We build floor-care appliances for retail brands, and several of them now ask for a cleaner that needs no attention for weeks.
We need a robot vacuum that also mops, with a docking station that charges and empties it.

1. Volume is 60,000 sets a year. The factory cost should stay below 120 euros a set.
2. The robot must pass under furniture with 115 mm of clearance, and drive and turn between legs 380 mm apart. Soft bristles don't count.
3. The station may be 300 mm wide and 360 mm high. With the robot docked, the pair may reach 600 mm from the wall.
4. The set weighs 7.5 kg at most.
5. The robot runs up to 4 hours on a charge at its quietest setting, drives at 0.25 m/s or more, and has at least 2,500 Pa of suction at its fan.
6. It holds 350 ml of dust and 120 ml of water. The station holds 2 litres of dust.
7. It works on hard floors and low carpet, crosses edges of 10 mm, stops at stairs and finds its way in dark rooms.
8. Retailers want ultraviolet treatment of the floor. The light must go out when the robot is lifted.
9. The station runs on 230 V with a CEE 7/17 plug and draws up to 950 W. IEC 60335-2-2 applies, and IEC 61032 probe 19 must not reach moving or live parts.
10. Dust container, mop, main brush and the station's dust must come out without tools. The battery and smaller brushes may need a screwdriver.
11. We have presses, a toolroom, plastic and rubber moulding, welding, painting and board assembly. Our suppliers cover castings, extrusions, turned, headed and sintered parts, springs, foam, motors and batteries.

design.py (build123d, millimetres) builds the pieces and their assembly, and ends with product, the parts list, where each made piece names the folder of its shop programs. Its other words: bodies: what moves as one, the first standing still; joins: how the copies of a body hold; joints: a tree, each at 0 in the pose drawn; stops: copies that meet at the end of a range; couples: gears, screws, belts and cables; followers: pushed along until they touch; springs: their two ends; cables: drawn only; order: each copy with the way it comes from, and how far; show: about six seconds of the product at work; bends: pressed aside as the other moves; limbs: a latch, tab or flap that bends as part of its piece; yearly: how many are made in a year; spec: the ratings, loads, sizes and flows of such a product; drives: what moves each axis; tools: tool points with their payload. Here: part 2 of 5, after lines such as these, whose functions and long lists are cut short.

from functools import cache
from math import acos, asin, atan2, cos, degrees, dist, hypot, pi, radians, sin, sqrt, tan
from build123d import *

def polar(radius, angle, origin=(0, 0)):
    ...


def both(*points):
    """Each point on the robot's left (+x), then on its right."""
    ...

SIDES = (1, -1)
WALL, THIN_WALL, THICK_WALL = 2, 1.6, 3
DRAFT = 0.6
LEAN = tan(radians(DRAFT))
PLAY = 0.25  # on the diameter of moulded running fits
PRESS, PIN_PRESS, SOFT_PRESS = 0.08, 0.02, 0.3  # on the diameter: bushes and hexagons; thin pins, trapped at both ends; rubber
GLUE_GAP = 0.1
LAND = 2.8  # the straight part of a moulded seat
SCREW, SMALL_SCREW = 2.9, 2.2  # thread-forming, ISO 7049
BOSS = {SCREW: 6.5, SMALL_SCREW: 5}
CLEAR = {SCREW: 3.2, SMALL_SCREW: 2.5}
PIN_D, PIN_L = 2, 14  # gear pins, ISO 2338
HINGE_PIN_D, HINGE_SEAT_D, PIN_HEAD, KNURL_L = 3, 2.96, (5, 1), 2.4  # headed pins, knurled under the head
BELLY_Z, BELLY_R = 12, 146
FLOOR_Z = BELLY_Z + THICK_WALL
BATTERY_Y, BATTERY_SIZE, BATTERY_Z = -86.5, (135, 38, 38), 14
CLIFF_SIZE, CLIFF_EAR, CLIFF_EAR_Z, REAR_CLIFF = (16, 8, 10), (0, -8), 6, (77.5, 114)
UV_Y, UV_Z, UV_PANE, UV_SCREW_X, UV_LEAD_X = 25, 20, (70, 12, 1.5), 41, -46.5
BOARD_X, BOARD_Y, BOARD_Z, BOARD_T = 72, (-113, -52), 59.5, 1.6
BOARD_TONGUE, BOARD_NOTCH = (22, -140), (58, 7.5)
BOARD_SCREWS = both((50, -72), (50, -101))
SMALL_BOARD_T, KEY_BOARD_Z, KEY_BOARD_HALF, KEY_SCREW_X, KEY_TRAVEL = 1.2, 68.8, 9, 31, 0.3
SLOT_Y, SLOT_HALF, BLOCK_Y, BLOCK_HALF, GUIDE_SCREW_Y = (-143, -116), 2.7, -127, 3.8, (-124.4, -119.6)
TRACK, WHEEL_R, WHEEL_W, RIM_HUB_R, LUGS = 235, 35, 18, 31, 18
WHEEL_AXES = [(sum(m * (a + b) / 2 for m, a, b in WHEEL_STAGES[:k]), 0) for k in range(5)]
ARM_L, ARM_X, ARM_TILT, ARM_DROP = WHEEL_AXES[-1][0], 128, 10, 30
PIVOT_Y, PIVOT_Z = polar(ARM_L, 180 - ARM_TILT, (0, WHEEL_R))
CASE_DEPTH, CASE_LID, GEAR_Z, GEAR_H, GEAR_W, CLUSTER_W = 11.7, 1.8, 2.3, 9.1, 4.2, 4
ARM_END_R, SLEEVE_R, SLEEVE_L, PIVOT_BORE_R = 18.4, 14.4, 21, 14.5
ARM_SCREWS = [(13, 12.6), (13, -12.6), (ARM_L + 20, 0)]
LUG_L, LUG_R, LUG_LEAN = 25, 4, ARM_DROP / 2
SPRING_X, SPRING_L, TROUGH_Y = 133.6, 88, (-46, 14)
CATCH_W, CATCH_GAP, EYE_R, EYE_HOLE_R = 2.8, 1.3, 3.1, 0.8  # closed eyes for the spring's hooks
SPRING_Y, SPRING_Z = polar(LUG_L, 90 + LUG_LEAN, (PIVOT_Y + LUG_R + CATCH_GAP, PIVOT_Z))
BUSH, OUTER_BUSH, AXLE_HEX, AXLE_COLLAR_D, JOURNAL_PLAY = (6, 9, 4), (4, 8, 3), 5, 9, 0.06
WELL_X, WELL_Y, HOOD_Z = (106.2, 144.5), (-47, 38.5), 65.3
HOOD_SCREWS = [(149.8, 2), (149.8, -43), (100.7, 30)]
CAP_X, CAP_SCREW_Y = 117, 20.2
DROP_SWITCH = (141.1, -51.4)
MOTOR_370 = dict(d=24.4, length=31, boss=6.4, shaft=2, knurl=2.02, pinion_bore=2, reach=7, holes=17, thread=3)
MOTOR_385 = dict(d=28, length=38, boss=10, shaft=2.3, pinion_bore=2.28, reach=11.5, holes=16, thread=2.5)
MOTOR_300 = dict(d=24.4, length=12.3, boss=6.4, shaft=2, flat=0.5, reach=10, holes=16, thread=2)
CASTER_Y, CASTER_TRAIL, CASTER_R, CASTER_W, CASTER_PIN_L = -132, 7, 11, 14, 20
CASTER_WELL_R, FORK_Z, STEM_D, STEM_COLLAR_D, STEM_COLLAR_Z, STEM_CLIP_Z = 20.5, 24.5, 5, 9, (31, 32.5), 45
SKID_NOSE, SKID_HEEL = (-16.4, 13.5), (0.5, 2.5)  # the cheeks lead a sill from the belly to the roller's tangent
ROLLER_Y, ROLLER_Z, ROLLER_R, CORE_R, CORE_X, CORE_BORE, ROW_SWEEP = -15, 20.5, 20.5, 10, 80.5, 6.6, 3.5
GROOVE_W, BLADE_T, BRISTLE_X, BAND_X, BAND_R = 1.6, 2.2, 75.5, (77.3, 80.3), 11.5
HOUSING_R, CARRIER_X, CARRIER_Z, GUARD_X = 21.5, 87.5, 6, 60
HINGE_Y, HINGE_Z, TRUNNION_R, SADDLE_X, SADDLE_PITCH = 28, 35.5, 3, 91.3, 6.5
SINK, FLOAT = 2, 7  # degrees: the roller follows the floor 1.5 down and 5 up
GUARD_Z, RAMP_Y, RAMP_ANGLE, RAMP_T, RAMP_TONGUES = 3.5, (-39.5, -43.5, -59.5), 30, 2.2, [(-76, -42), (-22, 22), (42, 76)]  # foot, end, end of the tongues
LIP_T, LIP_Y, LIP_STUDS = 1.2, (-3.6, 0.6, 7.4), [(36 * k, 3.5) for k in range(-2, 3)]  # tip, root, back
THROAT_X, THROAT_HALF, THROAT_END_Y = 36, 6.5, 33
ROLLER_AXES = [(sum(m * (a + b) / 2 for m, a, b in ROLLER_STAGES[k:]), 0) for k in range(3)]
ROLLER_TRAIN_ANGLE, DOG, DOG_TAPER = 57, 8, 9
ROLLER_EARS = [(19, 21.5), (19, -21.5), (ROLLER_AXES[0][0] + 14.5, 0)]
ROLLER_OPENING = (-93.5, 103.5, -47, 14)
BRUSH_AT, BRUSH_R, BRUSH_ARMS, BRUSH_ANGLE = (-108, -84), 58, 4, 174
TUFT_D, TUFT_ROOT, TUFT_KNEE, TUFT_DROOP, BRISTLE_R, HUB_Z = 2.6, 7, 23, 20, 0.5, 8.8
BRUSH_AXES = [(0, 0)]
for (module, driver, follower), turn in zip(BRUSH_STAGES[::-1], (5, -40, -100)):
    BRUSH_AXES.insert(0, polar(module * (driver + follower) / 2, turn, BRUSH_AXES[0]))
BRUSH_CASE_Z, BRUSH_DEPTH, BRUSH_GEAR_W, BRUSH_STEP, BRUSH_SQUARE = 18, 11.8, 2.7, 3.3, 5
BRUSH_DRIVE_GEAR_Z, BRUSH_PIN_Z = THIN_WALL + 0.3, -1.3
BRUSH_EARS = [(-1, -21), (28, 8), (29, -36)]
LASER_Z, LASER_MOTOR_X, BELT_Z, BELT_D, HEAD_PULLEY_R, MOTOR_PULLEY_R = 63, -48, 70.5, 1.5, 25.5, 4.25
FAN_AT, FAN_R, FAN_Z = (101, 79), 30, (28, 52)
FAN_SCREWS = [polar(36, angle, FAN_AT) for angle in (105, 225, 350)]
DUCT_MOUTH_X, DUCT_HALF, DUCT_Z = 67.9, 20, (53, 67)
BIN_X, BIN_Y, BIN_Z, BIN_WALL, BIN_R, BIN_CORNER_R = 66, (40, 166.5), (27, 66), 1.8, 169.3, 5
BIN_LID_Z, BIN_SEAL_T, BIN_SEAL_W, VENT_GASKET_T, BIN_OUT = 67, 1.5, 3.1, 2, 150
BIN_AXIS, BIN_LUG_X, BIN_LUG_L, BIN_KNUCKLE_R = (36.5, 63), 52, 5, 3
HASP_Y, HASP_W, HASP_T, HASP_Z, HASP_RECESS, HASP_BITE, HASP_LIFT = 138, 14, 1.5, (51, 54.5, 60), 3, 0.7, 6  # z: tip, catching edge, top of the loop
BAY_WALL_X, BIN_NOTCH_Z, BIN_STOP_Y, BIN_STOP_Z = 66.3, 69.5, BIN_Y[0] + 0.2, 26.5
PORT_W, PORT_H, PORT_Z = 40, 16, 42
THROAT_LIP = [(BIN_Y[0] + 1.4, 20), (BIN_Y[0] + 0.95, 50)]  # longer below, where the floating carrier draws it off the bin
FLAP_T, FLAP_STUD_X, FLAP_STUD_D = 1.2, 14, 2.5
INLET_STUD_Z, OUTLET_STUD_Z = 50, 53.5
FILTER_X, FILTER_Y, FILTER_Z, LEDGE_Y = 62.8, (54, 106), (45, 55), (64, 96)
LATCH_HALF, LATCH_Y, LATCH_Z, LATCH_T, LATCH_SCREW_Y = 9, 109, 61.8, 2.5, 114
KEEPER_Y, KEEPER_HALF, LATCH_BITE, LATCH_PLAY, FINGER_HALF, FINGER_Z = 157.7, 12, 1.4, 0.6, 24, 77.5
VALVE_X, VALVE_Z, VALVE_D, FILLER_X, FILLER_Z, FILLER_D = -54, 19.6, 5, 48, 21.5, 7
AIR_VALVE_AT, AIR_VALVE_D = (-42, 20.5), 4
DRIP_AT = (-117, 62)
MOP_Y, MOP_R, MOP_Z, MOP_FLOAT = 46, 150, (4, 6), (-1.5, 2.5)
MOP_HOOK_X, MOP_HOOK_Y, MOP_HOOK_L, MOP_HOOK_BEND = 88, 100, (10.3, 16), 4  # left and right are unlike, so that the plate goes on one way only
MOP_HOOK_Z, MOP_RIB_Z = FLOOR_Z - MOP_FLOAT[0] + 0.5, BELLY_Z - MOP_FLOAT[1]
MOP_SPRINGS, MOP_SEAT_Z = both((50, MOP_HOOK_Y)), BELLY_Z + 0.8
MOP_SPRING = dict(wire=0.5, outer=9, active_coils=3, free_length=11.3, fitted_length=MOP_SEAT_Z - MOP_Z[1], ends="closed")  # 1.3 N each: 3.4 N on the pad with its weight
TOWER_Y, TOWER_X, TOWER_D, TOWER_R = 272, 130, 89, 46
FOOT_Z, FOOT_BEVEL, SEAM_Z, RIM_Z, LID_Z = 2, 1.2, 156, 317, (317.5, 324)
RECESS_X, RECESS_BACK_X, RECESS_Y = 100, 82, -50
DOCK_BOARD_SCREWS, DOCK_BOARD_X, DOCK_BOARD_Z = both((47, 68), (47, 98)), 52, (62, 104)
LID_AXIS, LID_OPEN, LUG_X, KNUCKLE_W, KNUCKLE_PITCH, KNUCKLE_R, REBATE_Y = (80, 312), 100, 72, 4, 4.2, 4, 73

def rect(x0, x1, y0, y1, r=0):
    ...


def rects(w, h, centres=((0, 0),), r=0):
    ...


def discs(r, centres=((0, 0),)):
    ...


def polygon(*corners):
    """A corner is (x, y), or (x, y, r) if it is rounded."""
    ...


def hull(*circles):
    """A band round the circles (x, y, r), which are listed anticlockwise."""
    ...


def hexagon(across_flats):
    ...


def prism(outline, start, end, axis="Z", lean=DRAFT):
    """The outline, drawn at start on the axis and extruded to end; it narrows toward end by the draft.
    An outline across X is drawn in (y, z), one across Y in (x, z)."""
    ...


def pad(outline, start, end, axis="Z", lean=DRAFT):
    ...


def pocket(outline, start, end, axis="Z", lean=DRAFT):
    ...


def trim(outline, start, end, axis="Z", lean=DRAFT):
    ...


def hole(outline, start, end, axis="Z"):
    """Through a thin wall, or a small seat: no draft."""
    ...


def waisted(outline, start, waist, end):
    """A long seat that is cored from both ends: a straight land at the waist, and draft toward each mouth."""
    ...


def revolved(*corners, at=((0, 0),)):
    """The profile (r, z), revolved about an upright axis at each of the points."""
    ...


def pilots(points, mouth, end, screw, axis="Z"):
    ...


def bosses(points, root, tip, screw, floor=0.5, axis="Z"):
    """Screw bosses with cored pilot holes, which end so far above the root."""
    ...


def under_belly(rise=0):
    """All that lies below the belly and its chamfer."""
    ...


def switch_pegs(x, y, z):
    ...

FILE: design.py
# ================================================================ Robot: wheel modules
# Arm pieces are drawn about the pivot, with x toward the axle and z outward.
LUG_EYE = polar(LUG_L, 90 + ARM_TILT + LUG_LEAN)


def motor_seat(motor, centre, start, end, angle=90):
    holes = [polar(motor["holes"] / 2, angle + turn, centre) for turn in (0, 180)]
    hole(discs(motor["boss"] / 2 + 0.05, [centre]) + discs(motor["thread"] / 2 + 0.15, holes), start, end)


def pin_caps(axes):
    """Blind seats in a gear case's lid, which keep the pins in."""
    pad(discs(2.2, axes), CASE_DEPTH + CASE_LID, PIN_L + 1, lean=0)
    hole(discs(PIN_D / 2 + 0.02, axes), CASE_DEPTH, PIN_L + 0.1)


def arm_outline():
    return hull((0, 0, 15), (ARM_L, 0, ARM_END_R)) + hull((0, 0, LUG_R), (*LUG_EYE, LUG_R)) + hull((ARM_L, 0, 2.7), (*ARM_SCREWS[2], 2.7))


ARM_EYE = Pos(LUG_EYE) * Rot(0, 0, ARM_TILT) * Pos(LUG_R + CATCH_GAP, 0)
HOOD_EYE = (SPRING_Y + SPRING_L, SPRING_Z)


def arm_catch():
    return ARM_EYE * hull((-EYE_R, 0, EYE_R), (0, 0, EYE_R))


def make_left_arm_case():
    axle = [(ARM_L, 0)]
    with BuildPart() as case:
        pad(arm_outline(), CASE_DEPTH, 0)
        pad(arm_catch() - ARM_EYE * discs(EYE_HOLE_R), SPRING_X - ARM_X - CATCH_W / 2, SPRING_X - ARM_X + CATCH_W / 2, lean=0)
        pocket(hull((0, 0, 13.2), (ARM_L, 0, ARM_END_R - 1.8)), CASE_DEPTH, WALL)
        pocket(hull((*polar(17.4, 90 + ARM_TILT + LUG_LEAN), 2.2), (*LUG_EYE, 2.2)), CASE_DEPTH, WALL)
        pad(discs(SLEEVE_R), 0, -SLEEVE_L)
        pocket(discs(MOTOR_370["d"] / 2 + 0.35), -SLEEVE_L, 0)
        motor_seat(MOTOR_370, (0, 0), 0, WALL)
        bosses(ARM_SCREWS[:2], WALL, CASE_DEPTH, SMALL_SCREW)
        pilots(ARM_SCREWS[2:], CASE_DEPTH, WALL, SMALL_SCREW)
        pad(discs(2.2, WHEEL_AXES[2:4]), 0, -1, lean=0)  # the motor's face closes the first pin's seat
        hole(discs((PIN_D - PIN_PRESS) / 2, WHEEL_AXES[1:4]), 0, WALL)
        # Seat of the inner bush, and the dust ring that runs in the wheel
        pad(discs(6.4, axle), 0, WALL - BUSH[2], lean=0)
        pad(discs(11, axle) - discs(9.6, axle), 0, -4.5)
        hole(discs((BUSH[1] - PRESS) / 2, axle), WALL - BUSH[2], WALL)
        pocket(discs((BUSH[1] - PRESS) / 2, axle), WALL - BUSH[2] + LAND, WALL, lean=-5)
    return case.part


def make_left_arm_lid():
    axle, top = [(ARM_L, 0)], CASE_DEPTH + CASE_LID
    with BuildPart() as lid:
        pad(arm_outline(), CASE_DEPTH, top, lean=0)
        pad(discs(6.4, axle), top, CASE_DEPTH + BUSH[2], lean=0)
        pad(discs(4) - discs(2.5), top, WELL_X[1] - ARM_X - 0.4, lean=0)  # thrust ring on the pivot
        hole(discs((OUTER_BUSH[1] - PRESS) / 2, axle), CASE_DEPTH, CASE_DEPTH + OUTER_BUSH[2])
        hole(discs(OUTER_BUSH[0] / 2 + 0.5, axle), CASE_DEPTH, CASE_DEPTH + BUSH[2])
        pin_caps(WHEEL_AXES[1:4])
        hole(discs(CLEAR[SMALL_SCREW] / 2, ARM_SCREWS), CASE_DEPTH, top)
    return lid.part


def make_right_arm_case():
    with BuildPart() as case:
        add(mirror(make_left_arm_case(), Plane.XZ, mode=Mode.PRIVATE))
    return case.part


def make_right_arm_lid():
    with BuildPart() as lid:
        add(mirror(make_left_arm_lid(), Plane.XZ, mode=Mode.PRIVATE))
    return lid.part


def lug_flank(lean, z, way):
    """Where the front (-1) or rear (1) flank of the spring lug passes the height z."""
    return PIVOT_Y + way * LUG_R / cos(radians(lean)) + (z - PIVOT_Z) * tan(radians(lean))


def make_left_hood():
    (inner, outer), rear, front, bore = WELL_X, WELL_Y[1], PIVOT_Y - 17, PIVOT_BORE_R
    pivot, split = [(PIVOT_Y, PIVOT_Z)], ARM_X - 0.4
    with BuildPart() as hood:
        pad(polygon((inner - WALL, WELL_Y[0] - 0.5), (split - WALL, WELL_Y[0] - 0.5), (split - WALL, front - WALL), (outer + WALL, front - WALL, 8),
                    (outer + WALL, rear + WALL, 3), (inner - WALL, rear + WALL, 3)), PIVOT_Z, HOOD_Z)
        pad(rect(inner - 1.7, split + 1.4, -26, 26, 3), HOOD_Z - 1, 2 * WHEEL_R + 4)
        # Upper half of the pivot bearing
        add(prism(discs(bore + WALL, pivot), inner, split, "X", 0) & prism(rect(CAP_X - 10, split - 0.5, PIVOT_Y - 20, PIVOT_Y + 20), PIVOT_Z, HOOD_Z))
        pad(rect(CAP_X - 6, CAP_X + 6, PIVOT_Y - CAP_SCREW_Y - 4, PIVOT_Y - bore, 2), PIVOT_Z, PIVOT_Z + WALL, lean=0)
        pad(Sketch() + [hull((x, y, 3.5), (x + (-3 if x > CAP_X else 3), y, 3.5)) for x, y in HOOD_SCREWS], PIVOT_Z, PIVOT_Z + THICK_WALL, lean=0)
        pocket(polygon((inner, WELL_Y[0] + 1.8), (split, WELL_Y[0] + 1.8), (split, front), (outer, front, 6), (outer, rear, 1), (inner, rear, 1)), PIVOT_Z, HOOD_Z - WALL)
        pocket(rect(inner + 0.3, split - 0.6, -24, 24, 1), HOOD_Z - WALL, 2 * WHEEL_R + 2)
        pad(discs(BOSS[SCREW] / 2, [(CAP_X, PIVOT_Y + CAP_SCREW_Y)]), PIVOT_Z, HOOD_Z - 1, lean=-DRAFT)
        pad(discs(BOSS[SCREW] / 2, [(CAP_X, PIVOT_Y - CAP_SCREW_Y)]), PIVOT_Z, PIVOT_Z + 11)
        pad(rects(1.6, 8, [(CAP_X, PIVOT_Y - CAP_SCREW_Y + 5)]), PIVOT_Z, PIVOT_Z + 10)
        pocket(discs(bore, pivot), split + 1, inner - 3, "X")
        pilots([(CAP_X, PIVOT_Y - CAP_SCREW_Y)], PIVOT_Z, PIVOT_Z + 9.5, SCREW)
        pilots([(CAP_X, PIVOT_Y + CAP_SCREW_Y)], PIVOT_Z, HOOD_Z - 6, SCREW)
        hole(discs(CLEAR[SCREW] / 2, HOOD_SCREWS), PIVOT_Z, PIVOT_Z + THICK_WALL)
        # The slot's rear end stops the drop; the rib bears the robot's weight on the arm
        hole(rect(split + 0.2, ARM_X + CASE_DEPTH + CASE_LID + 0.5, lug_flank(-LUG_LEAN, HOOD_Z, -1) - 0.6, lug_flank(LUG_LEAN, HOOD_Z, 1)), HOOD_Z - WALL, HOOD_Z)
        hole(rects(CATCH_W + 1.2, 12, [(SPRING_X, lug_flank(LUG_LEAN, HOOD_Z, 1))]), HOOD_Z - WALL, HOOD_Z)  # clears the arm's catch
        pad(rect(ARM_X + 4, outer, 2.5, 4.5), WHEEL_R + sqrt(ARM_END_R ** 2 - 2.5 ** 2), HOOD_Z - 1, lean=-DRAFT)
        # A trough into which the spring dips as the wheel drops, the post with its eye, and the switch's pegs
        pad(rect(SPRING_X - 5.4, SPRING_X + 5.4, TROUGH_Y[0] - 1.5, TROUGH_Y[1] + 1.5), HOOD_Z - WALL, HOOD_Z - 3.9, lean=0)
        hole(rect(SPRING_X - 3.9, SPRING_X + 3.9, *TROUGH_Y), HOOD_Z - 2.3, HOOD_Z)
        nose, crest = HOOD_EYE[0] - EYE_R, SPRING_Z + EYE_R
        post = polygon((nose - 0.1, HOOD_Z - 1), (rear - 1, HOOD_Z - 1), (HOOD_EYE[0] + EYE_R, crest, 2), (nose, crest, EYE_R - 0.1))
        add(prism(post, ARM_X, outer, "X", 0) & prism(rects(CATCH_W, 2 * SPRING_L, [(SPRING_X, 0)]), HOOD_Z - 1, crest + 1))
        hole(discs(EYE_HOLE_R, [HOOD_EYE]), SPRING_X - CATCH_W, outer, "X")
        switch_pegs(*DROP_SWITCH, HOOD_Z)
    return hood.part


def make_right_hood():
    with BuildPart() as hood:
        add(mirror(make_left_hood(), Plane.YZ, mode=Mode.PRIVATE))
    return hood.part


def half_bearing(bore, half_width, screw_y, screw, lean=0):
    """A strap over a journal that lies along x, with a screw at each side."""
    with BuildPart() as strap:
        pad(discs(bore + WALL), -half_width, half_width, "X", 0)
        trim(rects(2 * half_width, 4 * bore), 0, bore + WALL + 1)
        pad(rects(2 * half_width - 0.4, 2 * screw_y + 1.2 * BOSS[screw], r=min(half_width - 0.5, 4)), 0, WALL, lean=0)
        pocket(discs(bore), half_width + 1, -half_width - 1, "X", lean)
        hole(discs(CLEAR[screw] / 2, [(0, screw_y), (0, -screw_y)]), 0, WALL)
    return strap.part


def make_pivot_cap():
    return half_bearing(PIVOT_BORE_R, 10, CAP_SCREW_Y, SCREW, DRAFT)  # the bore follows the sleeve's draft


WHEEL_MID = TRACK / 2 - ARM_X
AXLE_Z = (WHEEL_MID - 8, -4, -2.3, GEAR_Z, GEAR_Z + GEAR_H, CASE_DEPTH + BUSH[2] - 0.2)
OUTER_JOURNAL_D = OUTER_BUSH[0]


def make_wheel():
    half = WHEEL_W / 2
    with BuildPart() as wheel:
        add(revolved((0, -half), (RIM_HUB_R - 0.1, -half), (RIM_HUB_R, 0), (RIM_HUB_R - 0.1, half), (RIM_HUB_R - 1.9, half), (RIM_HUB_R - 2.2, WALL - half, 1),
                     (5.2, WALL - half), (5, AXLE_Z[1] - WHEEL_MID), (0, AXLE_Z[1] - WHEEL_MID)))
        pad(Sketch() + [Rot(0, 0, 60 * k) * rect(4, RIM_HUB_R - 1.5, -0.75, 0.75) for k in range(6)], WALL - half, 3)
        waisted(hexagon(AXLE_HEX - PRESS), -half, 0, half)
    return wheel.part


def make_tyre():
    half = WHEEL_W / 2
    with BuildPart() as tyre:
        for way, first in ((1, 0), (-1, 0.5)):
            lugs = [Rot(0, 0, 360 / LUGS * (k + first)) * rect(RIM_HUB_R, WHEEL_R + 1, -3.6, 3.6) for k in range(LUGS)]
            pad((discs(WHEEL_R - 1.7) + lugs) & discs(WHEEL_R), 0, way * half)
        add(revolved((0, -half), (RIM_HUB_R - 0.1, -half), (RIM_HUB_R, 0), (RIM_HUB_R - 0.1, half), (0, half)), mode=Mode.SUBTRACT)
    return tyre.part


def make_axle():
    tip, collar, journal, gear, outer, end = AXLE_Z
    with BuildPart() as axle:
        pad(hexagon(AXLE_HEX), tip, collar, lean=0)
        pad(discs(AXLE_COLLAR_D / 2), collar, journal, lean=0)
        pad(discs((BUSH[0] - JOURNAL_PLAY) / 2), journal, gear, lean=0)
        pad(hexagon(AXLE_HEX), gear, outer, lean=0)
        pad(discs((OUTER_JOURNAL_D - JOURNAL_PLAY) / 2), outer, end, lean=0)
    return axle.part


def tube(outer, inner, length):
    with BuildPart() as ring:
        pad(discs(outer / 2) - discs(inner / 2), 0, length, lean=0)
    return ring.part


WHEEL_SPRING = dict(wire=0.9, outer=9, active_coils=35, free_length=46, fitted_length=SPRING_L, ends="hooks")  # the robot's weight holds the arm on its upper stop
BUMPER_SPRING = dict(wire=0.4, outer=5, active_coils=10, free_length=21, fitted_length=BLOCK_Y - SLOT_Y[0], ends="closed")


def coil(spring):
    return tube(spring["outer"], spring["outer"] - 2 * spring["wire"], spring["fitted_length"])


def make_wheel_spring():
    return coil(WHEEL_SPRING)


def make_mop_spring():
    return coil(MOP_SPRING)


def make_bumper_spring():
    return coil(BUMPER_SPRING)


# ================================================================ Robot: caster
def make_caster_fork():
    inner = CASTER_W / 2 + 0.4
    with BuildPart() as fork:
        pad(discs(CASTER_WELL_R - 1), FORK_Z, FORK_Z + WALL, lean=0)
        pad(discs(4.6), FORK_Z + WALL, STEM_COLLAR_Z[0])
        cheek = polygon((SKID_NOSE[0] - 0.2, FORK_Z), (*SKID_NOSE, 2), (*SKID_HEEL, 4), (CASTER_TRAIL + 5, CASTER_R - 5, 4), (CASTER_TRAIL + 6, FORK_Z))
        add(prism(cheek, -12, 12, "X", 0) & prism(rects(2.8, 40, both((inner + 1.3, 0))), FORK_Z, 0))
        hole(discs(HINGE_SEAT_D / 2, [(CASTER_TRAIL, CASTER_R)]), -12, 12, "X")
        hole(discs((STEM_D - PRESS) / 2), FORK_Z, STEM_COLLAR_Z[0])
    return fork.part


def make_caster_roller():
    half, bore = CASTER_W / 2, (HINGE_PIN_D + PLAY) / 2
    side = [(bore, LAND / 2), (bore + (half - LAND / 2) * LEAN, half), (3.4, half), (3.6, 1), (CASTER_R - 2.6, 1), (CASTER_R - 2.4, half), (CASTER_R - 0.5, half, 1)]
    with BuildPart() as roller:
        add(revolved(*side, (CASTER_R, 0, 20), *[(r, -z, *blend) for r, z, *blend in side[::-1]]))
    return roller.part


def headed_pin(length):
    """Its head bears at z = 0."""
    with BuildPart() as pin:
        pad(discs(HINGE_PIN_D / 2), 0, -length, lean=0)
        pad(discs(PIN_HEAD[0] / 2), 0, PIN_HEAD[1], lean=0)
    return pin.part


def make_caster_pin():
    return headed_pin(CASTER_PIN_L)


STEM_PROFILE = [(0, FORK_Z), (STEM_D / 2, FORK_Z), (STEM_D / 2, STEM_COLLAR_Z[0]), (STEM_COLLAR_D / 2, STEM_COLLAR_Z[0]), (STEM_COLLAR_D / 2, STEM_COLLAR_Z[1]),
                (STEM_D / 2, STEM_COLLAR_Z[1]), (STEM_D / 2, STEM_CLIP_Z + 2.5), (0, STEM_CLIP_Z + 2.5)]
CLIP_GROOVE = (4, 0.75)  # DIN 6799 size 4


def make_caster_stem():
    with BuildPart() as stem:
        add(revolved(*STEM_PROFILE))
        hole(discs(STEM_D) - discs(CLIP_GROOVE[0] / 2), STEM_CLIP_Z, STEM_CLIP_Z + CLIP_GROOVE[1])
    return stem.part


# ================================================================ Robot: main roller
ROLLER_FRAME = Plane((CARRIER_X, ROLLER_Y, ROLLER_Z), x_dir=(0, *polar(1, 180 - ROLLER_TRAIN_ANGLE)), z_dir=(1, 0, 0)).location
CASE_SCREWS = [tuple((ROLLER_FRAME * Pos(ear)).position)[1:] for ear in ROLLER_EARS[:2]]
HOUSING_OUT = HOUSING_R + 1.8
TOE_Y = ROLLER_OPENING[2] - 4
TOE_Z = HINGE_Z - (HINGE_Z - FLOOR_Z - (HINGE_Y - TOE_Y) * sin(radians(SINK))) / cos(radians(SINK))
WING_UNDERSIDE = [(TOE_Y, TOE_Z), (ROLLER_Y - HOUSING_OUT + 0.3, TOE_Z), (ROLLER_Y - HOUSING_OUT + 0.5, CARRIER_Z),
                  (ROLLER_Y + HOUSING_OUT - 0.5, CARRIER_Z), (ROLLER_Y + HOUSING_OUT - 0.3, 18), (HINGE_Y + 4.5, HINGE_Z - 5)]
IDLE_CAP_R = 6.5


def arch(r):
    """The roller's housing in (y, z), open below."""
    foot = r + (ROLLER_Z - CARRIER_Z) * LEAN
    with BuildSketch() as outline:
        with BuildLine():
            ThreePointArc((ROLLER_Y - r, ROLLER_Z), (ROLLER_Y, ROLLER_Z + r), (ROLLER_Y + r, ROLLER_Z))
            Polyline((ROLLER_Y + r, ROLLER_Z), (ROLLER_Y + foot, CARRIER_Z), (ROLLER_Y - foot, CARRIER_Z), (ROLLER_Y - r, ROLLER_Z))
        make_face()
    return outline.sketch


def throat_outline(grow):
    x, low, high = THROAT_X + grow, HINGE_Z - THROAT_HALF - grow, HINGE_Z + THROAT_HALF + grow
    return polygon((-x - 0.2, low), (x + 0.2, low), (x, high), (-x, high))


def throat_bore():
    return prism(throat_outline(0), THROAT_END_Y, ROLLER_Y + 5, "Y")


def drive_end_holes():
    """Pilot and screw holes for the gear case."""
    return discs(12.5, [(ROLLER_Y, ROLLER_Z)]) + discs(CLEAR[SMALL_SCREW] / 2, CASE_SCREWS)


def idle_end_slot():
    """For the roller's cap, and two holes through which a driver reaches the gear case's screws."""
    r = IDLE_CAP_R + 0.05
    return discs(r, [(ROLLER_Y, ROLLER_Z)]) + discs(3.1, CASE_SCREWS) + polygon((ROLLER_Y - r, ROLLER_Z), (ROLLER_Y - r - 0.2, CARRIER_Z), (ROLLER_Y + r + 0.2, CARRIER_Z), (ROLLER_Y + r, ROLLER_Z))


def make_roller_carrier():
    wing = polygon(*WING_UNDERSIDE, (HINGE_Y + 4.4, HINGE_Z + 5, 4), (-3, 53.5, 3), (-11, 52.5, 3), (-16, 42), (-33, 32), (ROLLER_OPENING[2] - 3.8, 27, 3))
    with BuildPart() as carrier:
        pad(arch(HOUSING_OUT), -CARRIER_X, CARRIER_X, "X", 0)
        # End plates: toes that end the carrier's drop, the gear case's seat, and the arms to the trunnions
        for side in SIDES:
            plate = polygon((side * CARRIER_X, CARRIER_Z), (side * CARRIER_X, 56), (side * (CARRIER_X - 2), 56), (side * (CARRIER_X - 2.6), CARRIER_Z))
            add(prism(wing, side * 80, side * CARRIER_X, "X") & prism(plate, -60, 40, "Y", 0))
            pad(discs(TRUNNION_R, [(HINGE_Y, HINGE_Z)]), side * CARRIER_X, side * (SADDLE_X + 3), "X")
            pocket(discs(1.2, [(HINGE_Y, HINGE_Z)]), side * (SADDLE_X + 3), side * CARRIER_X, "X")
        # Throat to the bin, and ledges for the guard's hooks
        pad(throat_outline(THIN_WALL), THROAT_END_Y, ROLLER_Y + 5, "Y", -DRAFT)
        pad(rects(14, 2 * HOUSING_OUT + 2, both((GUARD_X, ROLLER_Y))), CARRIER_Z, CARRIER_Z + 7)
        add(prism(arch(HOUSING_R), -CARRIER_X, CARRIER_X, "X", 0) & prism(rects(2 * CARRIER_X - 4, 80, [(0, ROLLER_Y)]), CARRIER_Z, 50), mode=Mode.SUBTRACT)
        add(throat_bore(), mode=Mode.SUBTRACT)
        hole(drive_end_holes(), CARRIER_X - 4, CARRIER_X, "X")
        hole(idle_end_slot(), -CARRIER_X, 4 - CARRIER_X, "X")
    return carrier.part


def make_carrier_clamp():
    return half_bearing(TRUNNION_R + PLAY / 2, 2.8, SADDLE_PITCH, SMALL_SCREW)


def roller_case_outline(inset):
    return hull((0, 0, 15.2 - inset), (*ROLLER_AXES[1], 17.9 - inset), (*ROLLER_AXES[0], 13.4 - inset), (*ROLLER_AXES[1], 17.9 - inset))


def roller_case_ears():
    return Sketch() + [hull((*ROLLER_AXES[1], 2.6), (*ear, 2.6)) for ear in ROLLER_EARS]


def make_roller_gear_case():
    with BuildPart() as case:
        pad(roller_case_outline(0) + roller_case_ears(), CASE_DEPTH, 0)
        pocket(roller_case_outline(1.7), CASE_DEPTH, WALL)
        pad(discs(12.5 - PLAY / 2), 0, -4.6)
        hole(discs(10.5 - PRESS / 2), WALL - 5, WALL)  # seat of bearing 6801
        pocket(discs(10.5 - PRESS / 2), WALL - 5 + LAND, WALL, lean=-2)
        pocket(discs(9), WALL - 5, -4.6, lean=3)
        motor_seat(MOTOR_385, ROLLER_AXES[0], 0, WALL)
        hole(discs((PIN_D - PIN_PRESS) / 2, [ROLLER_AXES[1]]), 0, WALL)
        pilots(ROLLER_EARS, CASE_DEPTH, CASE_DEPTH / 2, SMALL_SCREW)
        pilots(ROLLER_EARS, 0, CASE_DEPTH / 2, SMALL_SCREW)
    return case.part


def make_roller_gear_lid():
    top = CASE_DEPTH + CASE_LID
    with BuildPart() as lid:
        pad(roller_case_outline(0) + roller_case_ears(), CASE_DEPTH, top, lean=0)
        pin_caps([ROLLER_AXES[1]])
        hole(discs(2.07) + discs(CLEAR[SMALL_SCREW] / 2, ROLLER_EARS), CASE_DEPTH, top)
    return lid.part


ROW_LINE = [(2 - CORE_X, -ROW_SWEEP), (0, ROW_SWEEP), (CORE_X - 2, -ROW_SWEEP)]  # the roller sweeps rearward, and the ends of its rows lead


def chevron(thickness):
    """A V-shaped row seen from its tips, along x."""
    return polygon(*[(x, y - thickness / 2) for x, y in ROW_LINE], *[(x, y + thickness / 2) for x, y in ROW_LINE[::-1]])


def row(thickness, half, root=CORE_R - 2, lean=0):
    """What a row fills from the bottom of its groove to its tips."""
    return prism(chevron(thickness), 0, ROLLER_R + 1, lean=lean) & prism(discs(ROLLER_R) - discs(root), -half, half, "X", 0)


def make_roller_core():
    with BuildPart() as core:
        pad(discs(CORE_R), -CORE_X, CORE_X, "X", 0)
        for side in SIDES:
            pocket(discs(CORE_BORE), side * CORE_X, 0, "X")
        for k, half in enumerate([BAND_X[0], BRISTLE_X] * 2):
            add(Rot(90 * k, 0, 0) * row(GROOVE_W, half, CORE_R - 2 + PRESS / 4), mode=Mode.SUBTRACT)
    return core.part


def make_roller_blade():
    """Both blades, and a band round each end of the core that ties them together: moulded over the core in one shot."""
    near, far = BAND_X
    with BuildPart() as blades:
        for turn in (0, 180):
            add(Rot(turn, 0, 0) * row(BLADE_T, CORE_X, lean=DRAFT))
        for side in SIDES:
            add(Rot(0, 90 * side, 0) * revolved((CORE_R - 1, near), (BAND_R, near + 0.4), (BAND_R, far - 0.4), (CORE_R - 1, far)))
        add(make_roller_core(), mode=Mode.SUBTRACT)
    return blades.part


def make_bristle_row():
    with BuildPart() as bristles:
        add(row(GROOVE_W + PRESS, BRISTLE_X))
        hole(rects(2.2, 20, [(6 * k + 3, 0) for k in range(-12, 12)]), CORE_R + 1, ROLLER_R)
    return bristles.part


def roller_plug():
    """A flange that keeps hair out, on a spigot that is welded into the core."""
    pad(discs(12), 0, 1.5, lean=0)
    pad(discs(CORE_BORE), 0, -9)

def make_roller_socket():
    with BuildPart() as plug:
        roller_plug()
        pocket(rects(DOG + 0.3, DOG + 0.3, r=1.2), 1.5, -7)
    return plug.part


def make_roller_journal():
    with BuildPart() as plug:
        roller_plug()
        pocket(discs(CORE_BORE - 1.8), -9, -0.5)
        pad(discs(2.7), 1.5, 3.8, lean=0)
        pad(discs(2 + PRESS / 4), 3.8, 7.8, lean=0)  # seat of bearing 684
    return plug.part


def make_idle_cap():
    with BuildPart() as cap:
        add(revolved((0, 9.6), (IDLE_CAP_R - 0.06, 9.6), (IDLE_CAP_R, 4.6), (11, 4.6), (11, 3.2), (4.5 - PRESS / 2, 3.2), (4.5 - PRESS / 2, 7.8), (3.6, 7.8), (3.6, 8.4), (0, 8.4)))
    return cap.part


GUARD_STOP_Y = ROLLER_Y - 4
GUARD_STOP_Z = HINGE_Z - (HINGE_Z - BELLY_Z + (HINGE_Y - GUARD_STOP_Y) * sin(radians(FLOAT))) / cos(radians(FLOAT))


GUARD_LEDGE, GUARD_HOOK_Z = HOUSING_OUT + 1.1, CARRIER_Z + 7.4


def guard_windows():
    """Under the hooks, for the mould."""
    return rects(9, 1.8, both((GUARD_X, ROLLER_Y + GUARD_LEDGE - 0.82), (GUARD_X, ROLLER_Y - GUARD_LEDGE + 0.82)))


def ramp_z(y):
    """The underside of the guard's ramp."""
    return GUARD_Z + (RAMP_Y[0] - y) * tan(radians(RAMP_ANGLE))


RAMP_TOP = [(RAMP_Y[0] - (CARRIER_Z - GUARD_Z - RAMP_T) / tan(radians(RAMP_ANGLE)), CARRIER_Z), (RAMP_Y[2], ramp_z(RAMP_Y[2]) + RAMP_T)]


def make_roller_guard():
    low, half, ledge, (foot, end, tip) = GUARD_Z, HOUSING_OUT + 4.2, GUARD_LEDGE, RAMP_Y
    with BuildPart() as guard:
        # The ramp lifts the carrier over a sill; its three tongues reach up into the belly
        pad(polygon((foot, low), (ROLLER_Y + half - 3, low), (ROLLER_Y + half, CARRIER_Z - 1), (ROLLER_Y + half, CARRIER_Z), *RAMP_TOP, (tip, ramp_z(tip))),
            -CARRIER_X - 4, CARRIER_X - 0.4, "X", 0)
        trim(rect(-100, 100, end, 20) + [rect(left, right, tip, foot) for left, right in RAMP_TONGUES], low, ROLLER_Z, lean=0)
        hole(discs(FLAP_STUD_D / 2, LIP_STUDS), low, CARRIER_Z)
        hole(rects(2 * CORE_X + 4, 31, [(0, ROLLER_Y)], 3), low, CARRIER_Z)
        # A post holds the idle cap up; a tab ends the carrier's rise under the chassis
        pad(rects(2.4, 9, [(-CARRIER_X + 0.6, ROLLER_Y)]), CARRIER_Z, ROLLER_Z - IDLE_CAP_R)
        pad(rect(ROLLER_OPENING[0] - 5, -CARRIER_X - 3, GUARD_STOP_Y, GUARD_STOP_Y + 8), low, GUARD_STOP_Z, lean=0)
        pad(rects(2, 4, both((CARRIER_X - 3.2, ROLLER_Y - 18.5), (CARRIER_X - 3.2, ROLLER_Y + 18.5))), CARRIER_Z, CARRIER_Z + 3)  # pegs between the end plates
        for way in (1, -1):
            hook = [(ledge + 0.08, CARRIER_Z), (ledge + 1.25, CARRIER_Z), (ledge + 1.1, GUARD_HOOK_Z + 2.2), (ledge + 0.3, GUARD_HOOK_Z + 2.2), (ledge - 0.55, GUARD_HOOK_Z + 0.4),
                    (ledge - 0.55, GUARD_HOOK_Z), (ledge, GUARD_HOOK_Z - 0.55)]  # ramped both ways
            add(prism(polygon(*[(ROLLER_Y + way * y, z) for y, z in hook]), -GUARD_X - 5, GUARD_X + 5, "X", 0)
                & prism(rects(8, 80, both((GUARD_X, ROLLER_Y))), CARRIER_Z, CARRIER_Z + 10))
        hole(guard_windows(), low, CARRIER_Z)
    return guard.part


LIP_UNDERSIDE = [(LIP_Y[0], 0), (LIP_Y[0] + 1.3, 0), (LIP_Y[1] + 0.4, GUARD_Z - LIP_T), (LIP_Y[2], GUARD_Z - LIP_T)]


def make_guard_lip():
    """The scraper behind the roller; its studs are pulled through the guard."""
    tip, root, back = LIP_Y
    with BuildPart() as lip:
        pad(polygon(*LIP_UNDERSIDE, (back, GUARD_Z), (root, GUARD_Z), (tip, 0.6)), -CORE_X, CORE_X, "X", 0)
        pad(discs(FLAP_STUD_D / 2 + PRESS / 2, LIP_STUDS), GUARD_Z, CARRIER_Z + 0.1, lean=0)
        pad(discs(FLAP_STUD_D / 2 + 0.4, LIP_STUDS), CARRIER_Z + 0.1, CARRIER_Z + 1.6, lean=25)
    return lip.part


def make_throat_seal():
    """A sleeve on the throat; its lip thins toward the bin, on which it spreads."""
    bore, root, sleeve = THIN_WALL - SOFT_PRESS / 2, THROAT_END_Y + 1, 1.8
    with BuildPart() as seal:
        pad(throat_outline(bore + sleeve), THROAT_END_Y - 4, root, "Y", 0)
        pad(throat_outline(bore + sleeve), root, THROAT_LIP[0][0], "Y", -7.5)
        hole(throat_outline(bore), THROAT_END_Y - 4, root, "Y")
        pocket(throat_outline(bore), root, THROAT_LIP[0][0], "Y", -16)
        trim(polygon((0, THROAT_LIP[0][1]), *THROAT_LIP, (0, THROAT_LIP[1][1])), -50, 50, "X", 0)
    return seal.part


# ================================================================ Robot: side brush
def brush_outline(inset):
    return hull((0, 0, 12.6 - inset), (*BRUSH_AXES[0], 13.4 - inset), (*BRUSH_AXES[1], 12.6 - inset), (*BRUSH_AXES[2], 12.6 - inset))


def brush_ears():
    return brush_outline(0) + [hull((12, -10, 3), (*ear, 3)) for ear in BRUSH_EARS]


BRUSH_MOTOR_ANGLE = degrees(atan2(BRUSH_AXES[1][1] - BRUSH_AXES[0][1], BRUSH_AXES[1][0] - BRUSH_AXES[0][0]))


def make_brush_case():
    neck = HUB_Z + 3.1 - BRUSH_CASE_Z
    with BuildPart() as case:
        pad(brush_ears(), BRUSH_DEPTH, BRUSH_DEPTH - WALL, lean=1)
        pad(brush_outline(0.05), BRUSH_DEPTH - WALL, 0, lean=1)
        pocket(brush_outline(THIN_WALL), BRUSH_DEPTH, THIN_WALL, lean=1)
        pad(discs(5.6), 0, neck)
        pad(discs(2.2, [BRUSH_AXES[1]]), THIN_WALL, THIN_WALL + BRUSH_STEP)
        pocket(discs(3.7 + PLAY / 2), THIN_WALL, neck)
        pad(discs(2.2, BRUSH_AXES[1:3]), 0, BRUSH_PIN_Z - 1)
        hole(discs((PIN_D - PIN_PRESS) / 2, BRUSH_AXES[1:3]), BRUSH_PIN_Z, THIN_WALL + BRUSH_STEP)
        hole(discs(CLEAR[SMALL_SCREW] / 2, BRUSH_EARS), BRUSH_DEPTH - WALL, BRUSH_DEPTH)
    return case.part


def make_brush_lid():
    top = BRUSH_DEPTH + THIN_WALL
    with BuildPart() as lid:
        pad(brush_ears(), BRUSH_DEPTH, top, lean=0)
        pad(discs(2.1, [BRUSH_AXES[2]]), BRUSH_DEPTH, BRUSH_DEPTH - BRUSH_STEP)
        pad(discs(MOTOR_370["d"] / 2 - 0.6, [BRUSH_AXES[0]]), top, BRUSH_DEPTH + WALL, lean=0)
        motor_seat(MOTOR_370, BRUSH_AXES[0], BRUSH_DEPTH, BRUSH_DEPTH + WALL, BRUSH_MOTOR_ANGLE + 90)
        hole(discs(PIN_D / 2 + 0.02, BRUSH_AXES[1:3]), BRUSH_DEPTH - BRUSH_STEP, BRUSH_PIN_Z + PIN_L + 0.05)
        hole(discs(1.55) + discs(CLEAR[SMALL_SCREW] / 2, BRUSH_EARS), BRUSH_DEPTH, top)
    return lid.part


def tuft_socket(end):
    return prism(discs((TUFT_D + GLUE_GAP) / 2), TUFT_ROOT, end, "X", 0)


def make_brush_hub():
    with BuildPart() as hub:
        add(revolved((0, -2.8), (5.6, -2.8), (5.8, -0.7), (12, -0.7), (12, 0.7), (5.8, 0.7), (5.6, 2.8), (0, 2.8)))
        for k in range(BRUSH_ARMS):
            add(Rot(0, 0, 360 / BRUSH_ARMS * k) * prism(discs(2.4), 4, TUFT_KNEE - 1, "X", 0))
            add(Rot(0, 0, 360 / BRUSH_ARMS * k) * tuft_socket(TUFT_KNEE), mode=Mode.SUBTRACT)
        hole(rects(BRUSH_SQUARE + 0.1, BRUSH_SQUARE + 0.1, r=0.5), -0.4, 2.8)
        hole(discs(CLEAR[SMALL_SCREW] / 2), -2.8, 0)
    return hub.part


def make_tuft():
    """A bundle of nylon bristles, set to reach 4 below the floor, which bends their tips flat and fans them out."""
    solid, floor = 12, BRISTLE_R - HUB_Z
    knee, touchdown = Pos(TUFT_KNEE, 0, 0) * Rot(0, TUFT_DROOP, 0), TUFT_KNEE - floor / tan(radians(TUFT_DROOP))
    with BuildPart() as tuft:
        pad(discs(TUFT_D / 2), TUFT_ROOT, TUFT_KNEE, "X", 0)
        add(knee * prism(discs(TUFT_D / 2 - 0.15), -0.8, solid, "X", -3))
        for k, (y, z) in enumerate([(0, 0)] + [polar(1.2, 60 * k + 10) for k in range(6)]):
            root = knee * (Plane.YZ.offset(solid - 0.5) * discs(BRISTLE_R + 0.05, [(y, z)]))
            lying = [Plane.YZ.offset(x) * discs(BRISTLE_R, [(fan * y, floor)]) for x, fan in ((touchdown, 3), (BRUSH_R - k % 3, 3.5))]
            loft([root, *lying], ruled=True)
    return tuft.part


# ================================================================ Robot: laser drive and fan duct
def belt_groove(r):
    return revolved((r - BELT_D / 2, BELT_Z - BELT_D / 2), (r + 3, BELT_Z - BELT_D / 2 - 0.6), (r + 3, BELT_Z + BELT_D / 2 + 0.6), (r - BELT_D / 2, BELT_Z + BELT_D / 2))


def shaft_section(motor, less=0):
    r = (motor["shaft"] - less) / 2
    return discs(r) - rect(r - motor["flat"], 2 * r, -r, r)


def make_laser_pulley():
    shaft_end = LASER_Z + MOTOR_300["reach"]
    with BuildPart() as pulley:
        pad(discs(MOTOR_PULLEY_R + 1), BELT_Z - 2, BELT_Z + 2, lean=0)
        pad(discs(2.4), BELT_Z + 2, shaft_end + 1.5, lean=0)
        add(belt_groove(MOTOR_PULLEY_R), mode=Mode.SUBTRACT)
        hole(shaft_section(MOTOR_300, PIN_PRESS), BELT_Z - 2, shaft_end)
    return pulley.part


def duct_mouth(grow):
    return rect(FAN_AT[1] - DUCT_HALF - grow, FAN_AT[1] + DUCT_HALF + grow, DUCT_Z[0] - grow, DUCT_Z[1] + grow)


def make_fan_duct():
    low, high = DUCT_Z
    with BuildPart() as duct:
        plan = discs(DUCT_HALF, [FAN_AT]) + rect(DUCT_MOUTH_X, FAN_AT[0], FAN_AT[1] - DUCT_HALF, FAN_AT[1] + DUCT_HALF)
        pad(plan, low, high)
        pad(Sketch() + [hull((*FAN_AT, 3.5), (*ear, 3.5)) for ear in FAN_SCREWS], low, low + WALL, lean=0)
        pad(discs(3.4, FAN_SCREWS), low, FAN_Z[1], lean=0)
        flange = rect(DUCT_MOUTH_X - 1, DUCT_MOUTH_X + 1.9, FAN_AT[1] - DUCT_HALF - 2.5, FAN_AT[1] + DUCT_HALF + 2.5)
        pad(flange, low, high + 2.5)
        pad(flange, low, low - 2.5, lean=0)
        hole(duct_mouth(3), DUCT_MOUTH_X - 2, DUCT_MOUTH_X, "X")
        add(duct_room(), mode=Mode.SUBTRACT)
        hole(discs(15.5, [FAN_AT]) + discs(CLEAR[SCREW] / 2, FAN_SCREWS), FAN_Z[1], low + 3)
    return duct.part


def duct_room():
    nose = discs(DUCT_HALF - 2.4, [FAN_AT]) + rect(DUCT_MOUTH_X, FAN_AT[0], FAN_AT[1] - DUCT_HALF, FAN_AT[1] + DUCT_HALF)
    return prism(duct_mouth(-2), DUCT_MOUTH_X, FAN_AT[0] + DUCT_HALF, "X") & prism(nose, *DUCT_Z, lean=0)


def sheet_piece(outline, thickness):
    with BuildPart() as piece:
        pad(outline, 0, thickness, lean=0)
    return piece.part


def make_duct_gasket():
    return sheet_piece(Pos(-FAN_AT[1], -sum(DUCT_Z) / 2) * (duct_mouth(2) - duct_mouth(-2)), 3)


def make_fan_gasket():
    return sheet_piece(discs(DUCT_HALF) - discs(15.5), 1.5)


# ================================================================ Robot: bin, tank and mop
def bin_plan(inset):
    """Its round front corners lead it past the duct's gasket."""
    x, front, back, r = BIN_X - inset, BIN_Y[0] + inset, BIN_Y[1] - inset, BIN_CORNER_R - inset
    return polygon((-x, front, r), (x, front, r), (x, back), (-x, back)) & discs(BIN_R - inset)


def bin_outline(inset):
    """The plan, with a groove in each side for the lid's hasps."""
    return bin_plan(inset) - rects(2 * (HASP_RECESS + inset), HASP_W + 6 + 2 * inset, both((BIN_X, HASP_Y)))


def bin_inset(z):
    return (BIN_Z[1] - z) * LEAN


def bin_inlet():
    return rects(2 * THROAT_X - 2, 2 * THROAT_HALF - 1, [(0, HINGE_Z + 0.5)], 2) + discs(FLAP_STUD_D / 2, both((FLAP_STUD_X, INLET_STUD_Z)))


def bin_outlet():
    return rects(PORT_W, PORT_H, [(0, PORT_Z)], 3) + discs(FLAP_STUD_D / 2, both((FLAP_STUD_X, OUTLET_STUD_Z)))


def latch_notch():
    return prism(rects(2 * (LATCH_HALF + BIN_WALL) + 0.4, 8, [(0, BIN_Y[1])]), BIN_Z[1], LATCH_Z - BIN_WALL - BIN_LID_Z + BIN_Z[1])


def make_bin():
    (low, high), (y, z) = BIN_Z, BIN_AXIS
    with BuildPart() as tub:
        pad(bin_outline(0), high, low)
        pad(Sketch() + [rect(x - KNUCKLE_W / 2, x + KNUCKLE_W / 2, y - BIN_LUG_L, BIN_Y[0] + 1) for x in (BIN_LUG_X, -BIN_LUG_X)], high, z - 3.5)  # the open lid rests on these lugs
        pocket(bin_outline(BIN_WALL), high, low + BIN_WALL)
        lip = bin_outline(bin_inset(low) + BIN_WALL + 0.05) - bin_outline(bin_inset(low) + BIN_WALL + 1.3)
        pad(lip & rect(-BIN_X, BIN_X, 0, HASP_Y - HASP_W), low, low - 1.5, lean=0)  # locates the tank
        # Ledges that carry the filter when the tower draws on it, and a barb for each hasp
        pad(rects(9, 1.4, both(*[(BIN_X - BIN_WALL - 4, at) for at in LEDGE_Y])), low + 1, FILTER_Z[0] - 0.3)
        root, crest, (_, edge, loop) = BIN_X - HASP_RECESS - 0.5, BIN_X - HASP_T + HASP_BITE, HASP_Z
        for side in SIDES:
            pad(polygon((side * root, edge), (side * crest, edge), (side * crest, edge + 0.8), (side * root, loop - 0.5)), HASP_Y - HASP_W / 4, HASP_Y + HASP_W / 4, "Y", 0)
        hole(discs((HINGE_PIN_D + PLAY) / 2, [BIN_AXIS]), -BIN_X, BIN_X, "X")
        hole(bin_inlet(), BIN_Y[0] - 1, BIN_Y[0] + 3, "Y")
        hole(bin_outlet(), BIN_Y[1] - 3, BIN_Y[1] + 1, "Y")
        hole(bin_vent(), BIN_X - 3, BIN_X + 1, "X")
        add(latch_notch(), mode=Mode.SUBTRACT)
    return tub.part


BIN_VENT_Y, BIN_VENT_Z = (FAN_AT[1] - DUCT_HALF + 2, FAN_AT[1] + DUCT_HALF - 2), (FILTER_Z[1], BIN_LID_Z - BIN_SEAL_T - BIN_SEAL_W)


def bin_vent():
    return rect(*BIN_VENT_Y, *BIN_VENT_Z, 1.5)


def make_vent_gasket():
    """Between the filter box and the bin's wall; drawn about the foot of the vent."""
    (front, back), (low, high) = BIN_VENT_Y, BIN_VENT_Z
    return sheet_piece(Pos(-FAN_AT[1], -low) * (rect(front - BIN_SEAL_W, back + BIN_SEAL_W, low - BIN_SEAL_W, high + BIN_SEAL_W, 2) - bin_vent()), VENT_GASKET_T)


def seal_band():
    return bin_outline(0.05) - bin_outline(0.05 + BIN_SEAL_W)


def make_bin_seal():
    """Its ends meet the latch's channel."""
    return sheet_piece(seal_band() - rects(2 * (LATCH_HALF + BIN_WALL), 10, [(0, BIN_Y[1])]), BIN_SEAL_T)


def make_notch_seal():
    """Carries the seal on under the channel."""
    return sheet_piece(seal_band() & rects(2 * (LATCH_HALF + BIN_WALL), 10, [(0, BIN_Y[1])]), BIN_SEAL_T)


def tank_holes():
    return discs(VALVE_D / 2, [(VALVE_X, VALVE_Z)]) + discs(FILLER_D / 2, [(FILLER_X, FILLER_Z)]) + discs(AIR_VALVE_D / 2, [AIR_VALVE_AT])


def make_water_tank():
    top, inset = BIN_Z[0], bin_inset(BIN_Z[0])
    with BuildPart() as tank:
        add(prism(bin_outline(inset), top, FLOOR_Z) - under_belly(0.6))
        add(prism(bin_outline(inset + BIN_WALL), top, FLOOR_Z + THIN_WALL) - under_belly(2.8), mode=Mode.SUBTRACT)
        hole(tank_holes(), BIN_Y[0] - 1, BIN_Y[0] + 3, "Y")
    return tank.part


def filter_outline(inset):
    return rect(inset - FILTER_X, FILTER_X - inset, FILTER_Y[0] + inset, FILTER_Y[1] - inset, 3.5 - inset)


def latch_channel():
    return prism(rect(-LATCH_HALF, LATCH_HALF, LATCH_Y, BIN_Y[1] + 2), BIN_LID_Z + WALL, LATCH_Z)


def hasp_loop():
    return rect(HASP_Y - HASP_W / 4 - 0.6, HASP_Y + HASP_W / 4 + 0.6, *HASP_Z[1:])


def make_bin_lid():
    under, top, (y, z), r = BIN_LID_Z, BIN_LID_Z + WALL, BIN_AXIS, BIN_KNUCKLE_R
    with BuildPart() as lid:
        pad(bin_plan(0), under, top, lean=0)
        # A knuckle at each side of each lug in front, and a hasp at each side
        knuckle = polygon((y - r - 0.1, top), (y - r, z - r, r - 0.1), (y + r, z - r, r - 0.1), (y + r + 0.1, under), (BIN_Y[0] + 1, under), (BIN_Y[0] + 1, top))
        add(prism(knuckle, -BIN_X, BIN_X, "X", 0) & prism(rects(KNUCKLE_W, 20, both((BIN_LUG_X - KNUCKLE_PITCH, y), (BIN_LUG_X + KNUCKLE_PITCH, y))), top, z - r - 1))
        hole(discs(HINGE_SEAT_D / 2, [BIN_AXIS]), -BIN_X, BIN_X, "X")
        pad(rects(HASP_T, HASP_W, both((BIN_X - HASP_T / 2 - 0.1, HASP_Y))), under, HASP_Z[0])
        hole(hasp_loop(), -BIN_X, BIN_X, "X")
        # Filter box with the outlet to the fan; the suction draws the filter against two ribs
        pad(filter_outline(0), under, FILTER_Z[0])
        pocket(filter_outline(BIN_WALL), FILTER_Z[0], under)
        pad(rects(2 * FILTER_X - 30, 1.7, [(0, FILTER_Y[0] + 4.5), (0, FILTER_Y[1] - 4.5)]), under, FILTER_Z[1])
        hole(bin_vent(), FILTER_X - 3, BIN_X, "X")
        # Channel for the latch
        pad(rect(-LATCH_HALF - BIN_WALL, LATCH_HALF + BIN_WALL, LATCH_Y - BIN_WALL, BIN_Y[1]), under, LATCH_Z - BIN_WALL)
        pad(discs(BOSS[SMALL_SCREW] / 2, [(0, LATCH_SCREW_Y)]), LATCH_Z - 1, LATCH_Z - 9)
        add(latch_channel(), mode=Mode.SUBTRACT)
        pilots([(0, LATCH_SCREW_Y)], LATCH_Z, LATCH_Z - 7.8, SMALL_SCREW)
    return lid.part


LATCH_ROOT_Y, LATCH_PRESS, LATCH_LIFT = LATCH_SCREW_Y + 5, 3, 2.8
LATCH_UNDERSIDE = [(LATCH_Y + 0.3, LATCH_Z), (LATCH_ROOT_Y, LATCH_Z), (LATCH_ROOT_Y + 12, LATCH_Z + LATCH_LIFT), (BIN_R, LATCH_Z + LATCH_LIFT)]


def make_bin_latch():
    low, high, catch, tip = LATCH_Z + LATCH_T, LATCH_Z + LATCH_T + LATCH_LIFT, KEEPER_Y - LATCH_PLAY, BIN_NOTCH_Z + LATCH_BITE
    with BuildPart() as latch:
        pad(polygon(*LATCH_UNDERSIDE, (BIN_R, high), (LATCH_ROOT_Y + 11.7, high), (LATCH_ROOT_Y - 0.3, low), (LATCH_Y + 0.3, low)), 0.3 - LATCH_HALF, LATCH_HALF - 0.3, "X", 0)
        # The catch, with three ramps that lead it under the keeper, and a ridge to pull by
        fin = rect(0.8 - LATCH_HALF, LATCH_HALF - 0.8, catch - 1.8, catch) + rects(1.6, 9, [(x, catch - 5) for x in (-6, 0, 6)])
        add(prism(fin, high, tip) & prism(polygon((catch - 9, high), (catch + 1, high), (catch + 1, tip), (catch - 1.2, tip)), -LATCH_HALF, LATCH_HALF, "X", 0))
        pad(rect(0.8 - LATCH_HALF, LATCH_HALF - 0.8, BIN_R - 1.7, BIN_R - 0.2), high, high + 1.3, lean=5)
        hole(discs(CLEAR[SMALL_SCREW] / 2, [(0, LATCH_SCREW_Y)]), LATCH_Z, low)
    return latch.part


def flap(width, height, panel=None):
    """Hangs from two studs at z = 0, which point to -y and are pulled through the wall."""
    with BuildPart() as leaf:
        pad(rect(-width / 2, width / 2, -height, 2.5, 2), 0, FLAP_T, "Y", 0)
        if panel:
            pad(panel, FLAP_T, 2 * FLAP_T, "Y", 5)
        studs = both((FLAP_STUD_X, 0))
        pad(discs(FLAP_STUD_D / 2 + PRESS / 2, studs), 0, -BIN_WALL - 0.1, "Y", 0)
        pad(discs(FLAP_STUD_D / 2 + 0.4, studs), -BIN_WALL - 0.1, -BIN_WALL - 1.6, "Y", 25)
    return leaf.part


def make_inlet_flap():
    return flap(2 * THROAT_X + 1, INLET_STUD_Z - BIN_Z[0] - BIN_WALL - 0.4)


def make_outlet_flap():
    """Twice as thick over the port, so that the robot's own fan can't draw it in."""
    top, height = PORT_Z + PORT_H / 2 - OUTLET_STUD_Z, OUTLET_STUD_Z - PORT_Z + PORT_H / 2 + 1.4
    return flap(PORT_W + 3, height, rect(1 - PORT_W / 2, PORT_W / 2 - 1, 0.2 - height, top + 0.6, 2))


def make_filler_plug():
    r = (FILLER_D + SOFT_PRESS) / 2
    with BuildPart() as plug:
        add(revolved((0, 1.4), (5, 1.4), (5, 0), (r, 0), (r, -BIN_WALL - 0.2), (r + 0.3, -BIN_WALL - 0.4), (r - 0.4, -4.5), (r - 1.3, -4.5), (r - 1.3, 0), (0, 0)))
    return plug.part


def mop_outline(inset):
    return discs(MOP_R - inset) & rect(-180, 180, MOP_Y + inset, 180)


def cliff_notches(grow):
    """Open to the mop's rear edge; the rear cliff sensors look through them."""
    x, y = REAR_CLIFF
    return rects(2 * (9 + grow), 50, both((x, y + 18.5 - grow)), 2)


MOP_DRIPS = both((20, DRIP_AT[1]), (60, DRIP_AT[1]), (100, DRIP_AT[1]))


def mop_windows():
    """Under the hooks, for the mould."""
    return Sketch() + [rects(1.8, length + 0.7, [(side * (MOP_HOOK_X + 2.7), MOP_HOOK_Y)]) for side, length in zip(SIDES, MOP_HOOK_L)]


def make_mop_plate():
    low, high = MOP_Z
    with BuildPart() as plate:
        pad(mop_outline(0), low, high, lean=0)
        pad(mop_outline(6) - mop_outline(7.6), high, MOP_RIB_Z)
        peg = MOP_SPRING["outer"] / 2 - MOP_SPRING["wire"] - GLUE_GAP / 2
        pad(discs(peg, MOP_SPRINGS) - discs(peg - 1.2, MOP_SPRINGS), high, high + 1.5, lean=0)  # the springs' end coils are glued round them
        # A trough fills to the brim of six collars, which share the water out
        pad(rects(2 * abs(DRIP_AT[0]) + 11, 11, [(0, DRIP_AT[1])], 5) - rects(2 * abs(DRIP_AT[0]) + 8, 8, [(0, DRIP_AT[1])], 3.5), high, MOP_RIB_Z)
        pad(discs(2.1, MOP_DRIPS), high, high + 1.2, lean=0)
        hole(discs(1, MOP_DRIPS), low, high + 1.2)
        for way, length in zip(SIDES, MOP_HOOK_L):
            x, y = way * MOP_HOOK_X, MOP_HOOK_Y
            hook = [(0.5, high), (1.8, high), (1.9, MOP_HOOK_Z - 0.6), (2.5, MOP_HOOK_Z), (2.5, MOP_HOOK_Z + 0.4), (1.5, MOP_HOOK_Z + 2.2), (0.63, MOP_HOOK_Z + 2.2)]  # ramped both ways
            add(prism(polygon(*[(x + way * u, z) for u, z in hook]), y - length, y + length, "Y", 0) & prism(rects(20, length, [(x, y)]), high, MOP_HOOK_Z + 3))
        hole(mop_windows(), low, high)
        hole(cliff_notches(0), low, MOP_RIB_Z + 1)
    return plate.part


def make_mop_pad():
    return sheet_piece(mop_outline(-2) - cliff_notches(-2), 4)


# ================================================================ Circuit boards
def main_board_outline():
    (front, back), (tongue_x, tongue_y), (notch_x, notch_half) = BOARD_Y, BOARD_TONGUE, BOARD_NOTCH
    return [(-BOARD_X, back), (-BOARD_X, front), (-tongue_x, front), (-tongue_x, tongue_y), (tongue_x, tongue_y), (tongue_x, front), (BOARD_X, front),
            (BOARD_X, BATTERY_Y - notch_half), (notch_x, BATTERY_Y - notch_half), (notch_x, BATTERY_Y + notch_half), (BOARD_X, BATTERY_Y + notch_half), (BOARD_X, back)]


def corners(x, y):
    return [(-x, -y), (x, -y), (x, y), (-x, y)]


DOCK_BOARD_MID = sum(DOCK_BOARD_Z) / 2
BOARDS = {  # outline, screw holes, screw, thickness
    "main": (main_board_outline(), BOARD_SCREWS, SMALL_SCREW, BOARD_T),
    "key": (corners(KEY_SCREW_X + 4, KEY_BOARD_HALF), both((KEY_SCREW_X, 0)), SMALL_SCREW, SMALL_BOARD_T),
    "uv": (corners(UV_SCREW_X + 8, 7.5), both((UV_SCREW_X, 0)), SMALL_SCREW, SMALL_BOARD_T),
    "dock": (corners(DOCK_BOARD_X, DOCK_BOARD_Z[1] - DOCK_BOARD_MID), [(x, z - DOCK_BOARD_MID) for x, z in DOCK_BOARD_SCREWS], SMALL_SCREW, BOARD_T)}
BOARD_CORNER_R = 1


def bare_board(name):
    outline, holes, screw, thickness = BOARDS[name]
    return sheet_piece(polygon(*[(x, y, BOARD_CORNER_R) for x, y in outline]) - discs(CLEAR[screw] / 2, holes), thickness)


def make_main_board():
    return bare_board("main")


def make_key_board():
    return bare_board("key")


def make_uv_board():
    return bare_board("uv")


def make_dock_board():
    return bare_board("dock")


# ================================================================ Tower
def tower_outline(z, inset=0):
    """The plan at that height: the walls lean in by the draft"""
    inset += (z - FOOT_Z) * LEAN
    return rect(inset - TOWER_X, TOWER_X - inset, inset - TOWER_D, TOWER_D - inset, TOWER_R - inset)


def tower_face(z):
    return (z - FOOT_Z) * LEAN - TOWER_D


def recess_outline(grow=0):
    slope = (RECESS_X - RECESS_BACK_X) / (TOWER_D + RECESS_Y)
    back, mouth = RECESS_BACK_X + grow * 0.65, RECESS_X + 6 * slope + grow * hypot(1, slope)
    return polygon((-mouth, -TOWER_D - 6), (mouth, -TOWER_D - 6), (back, RECESS_Y + grow, 5 + grow), (-back, RECESS_Y + grow, 5 + grow))
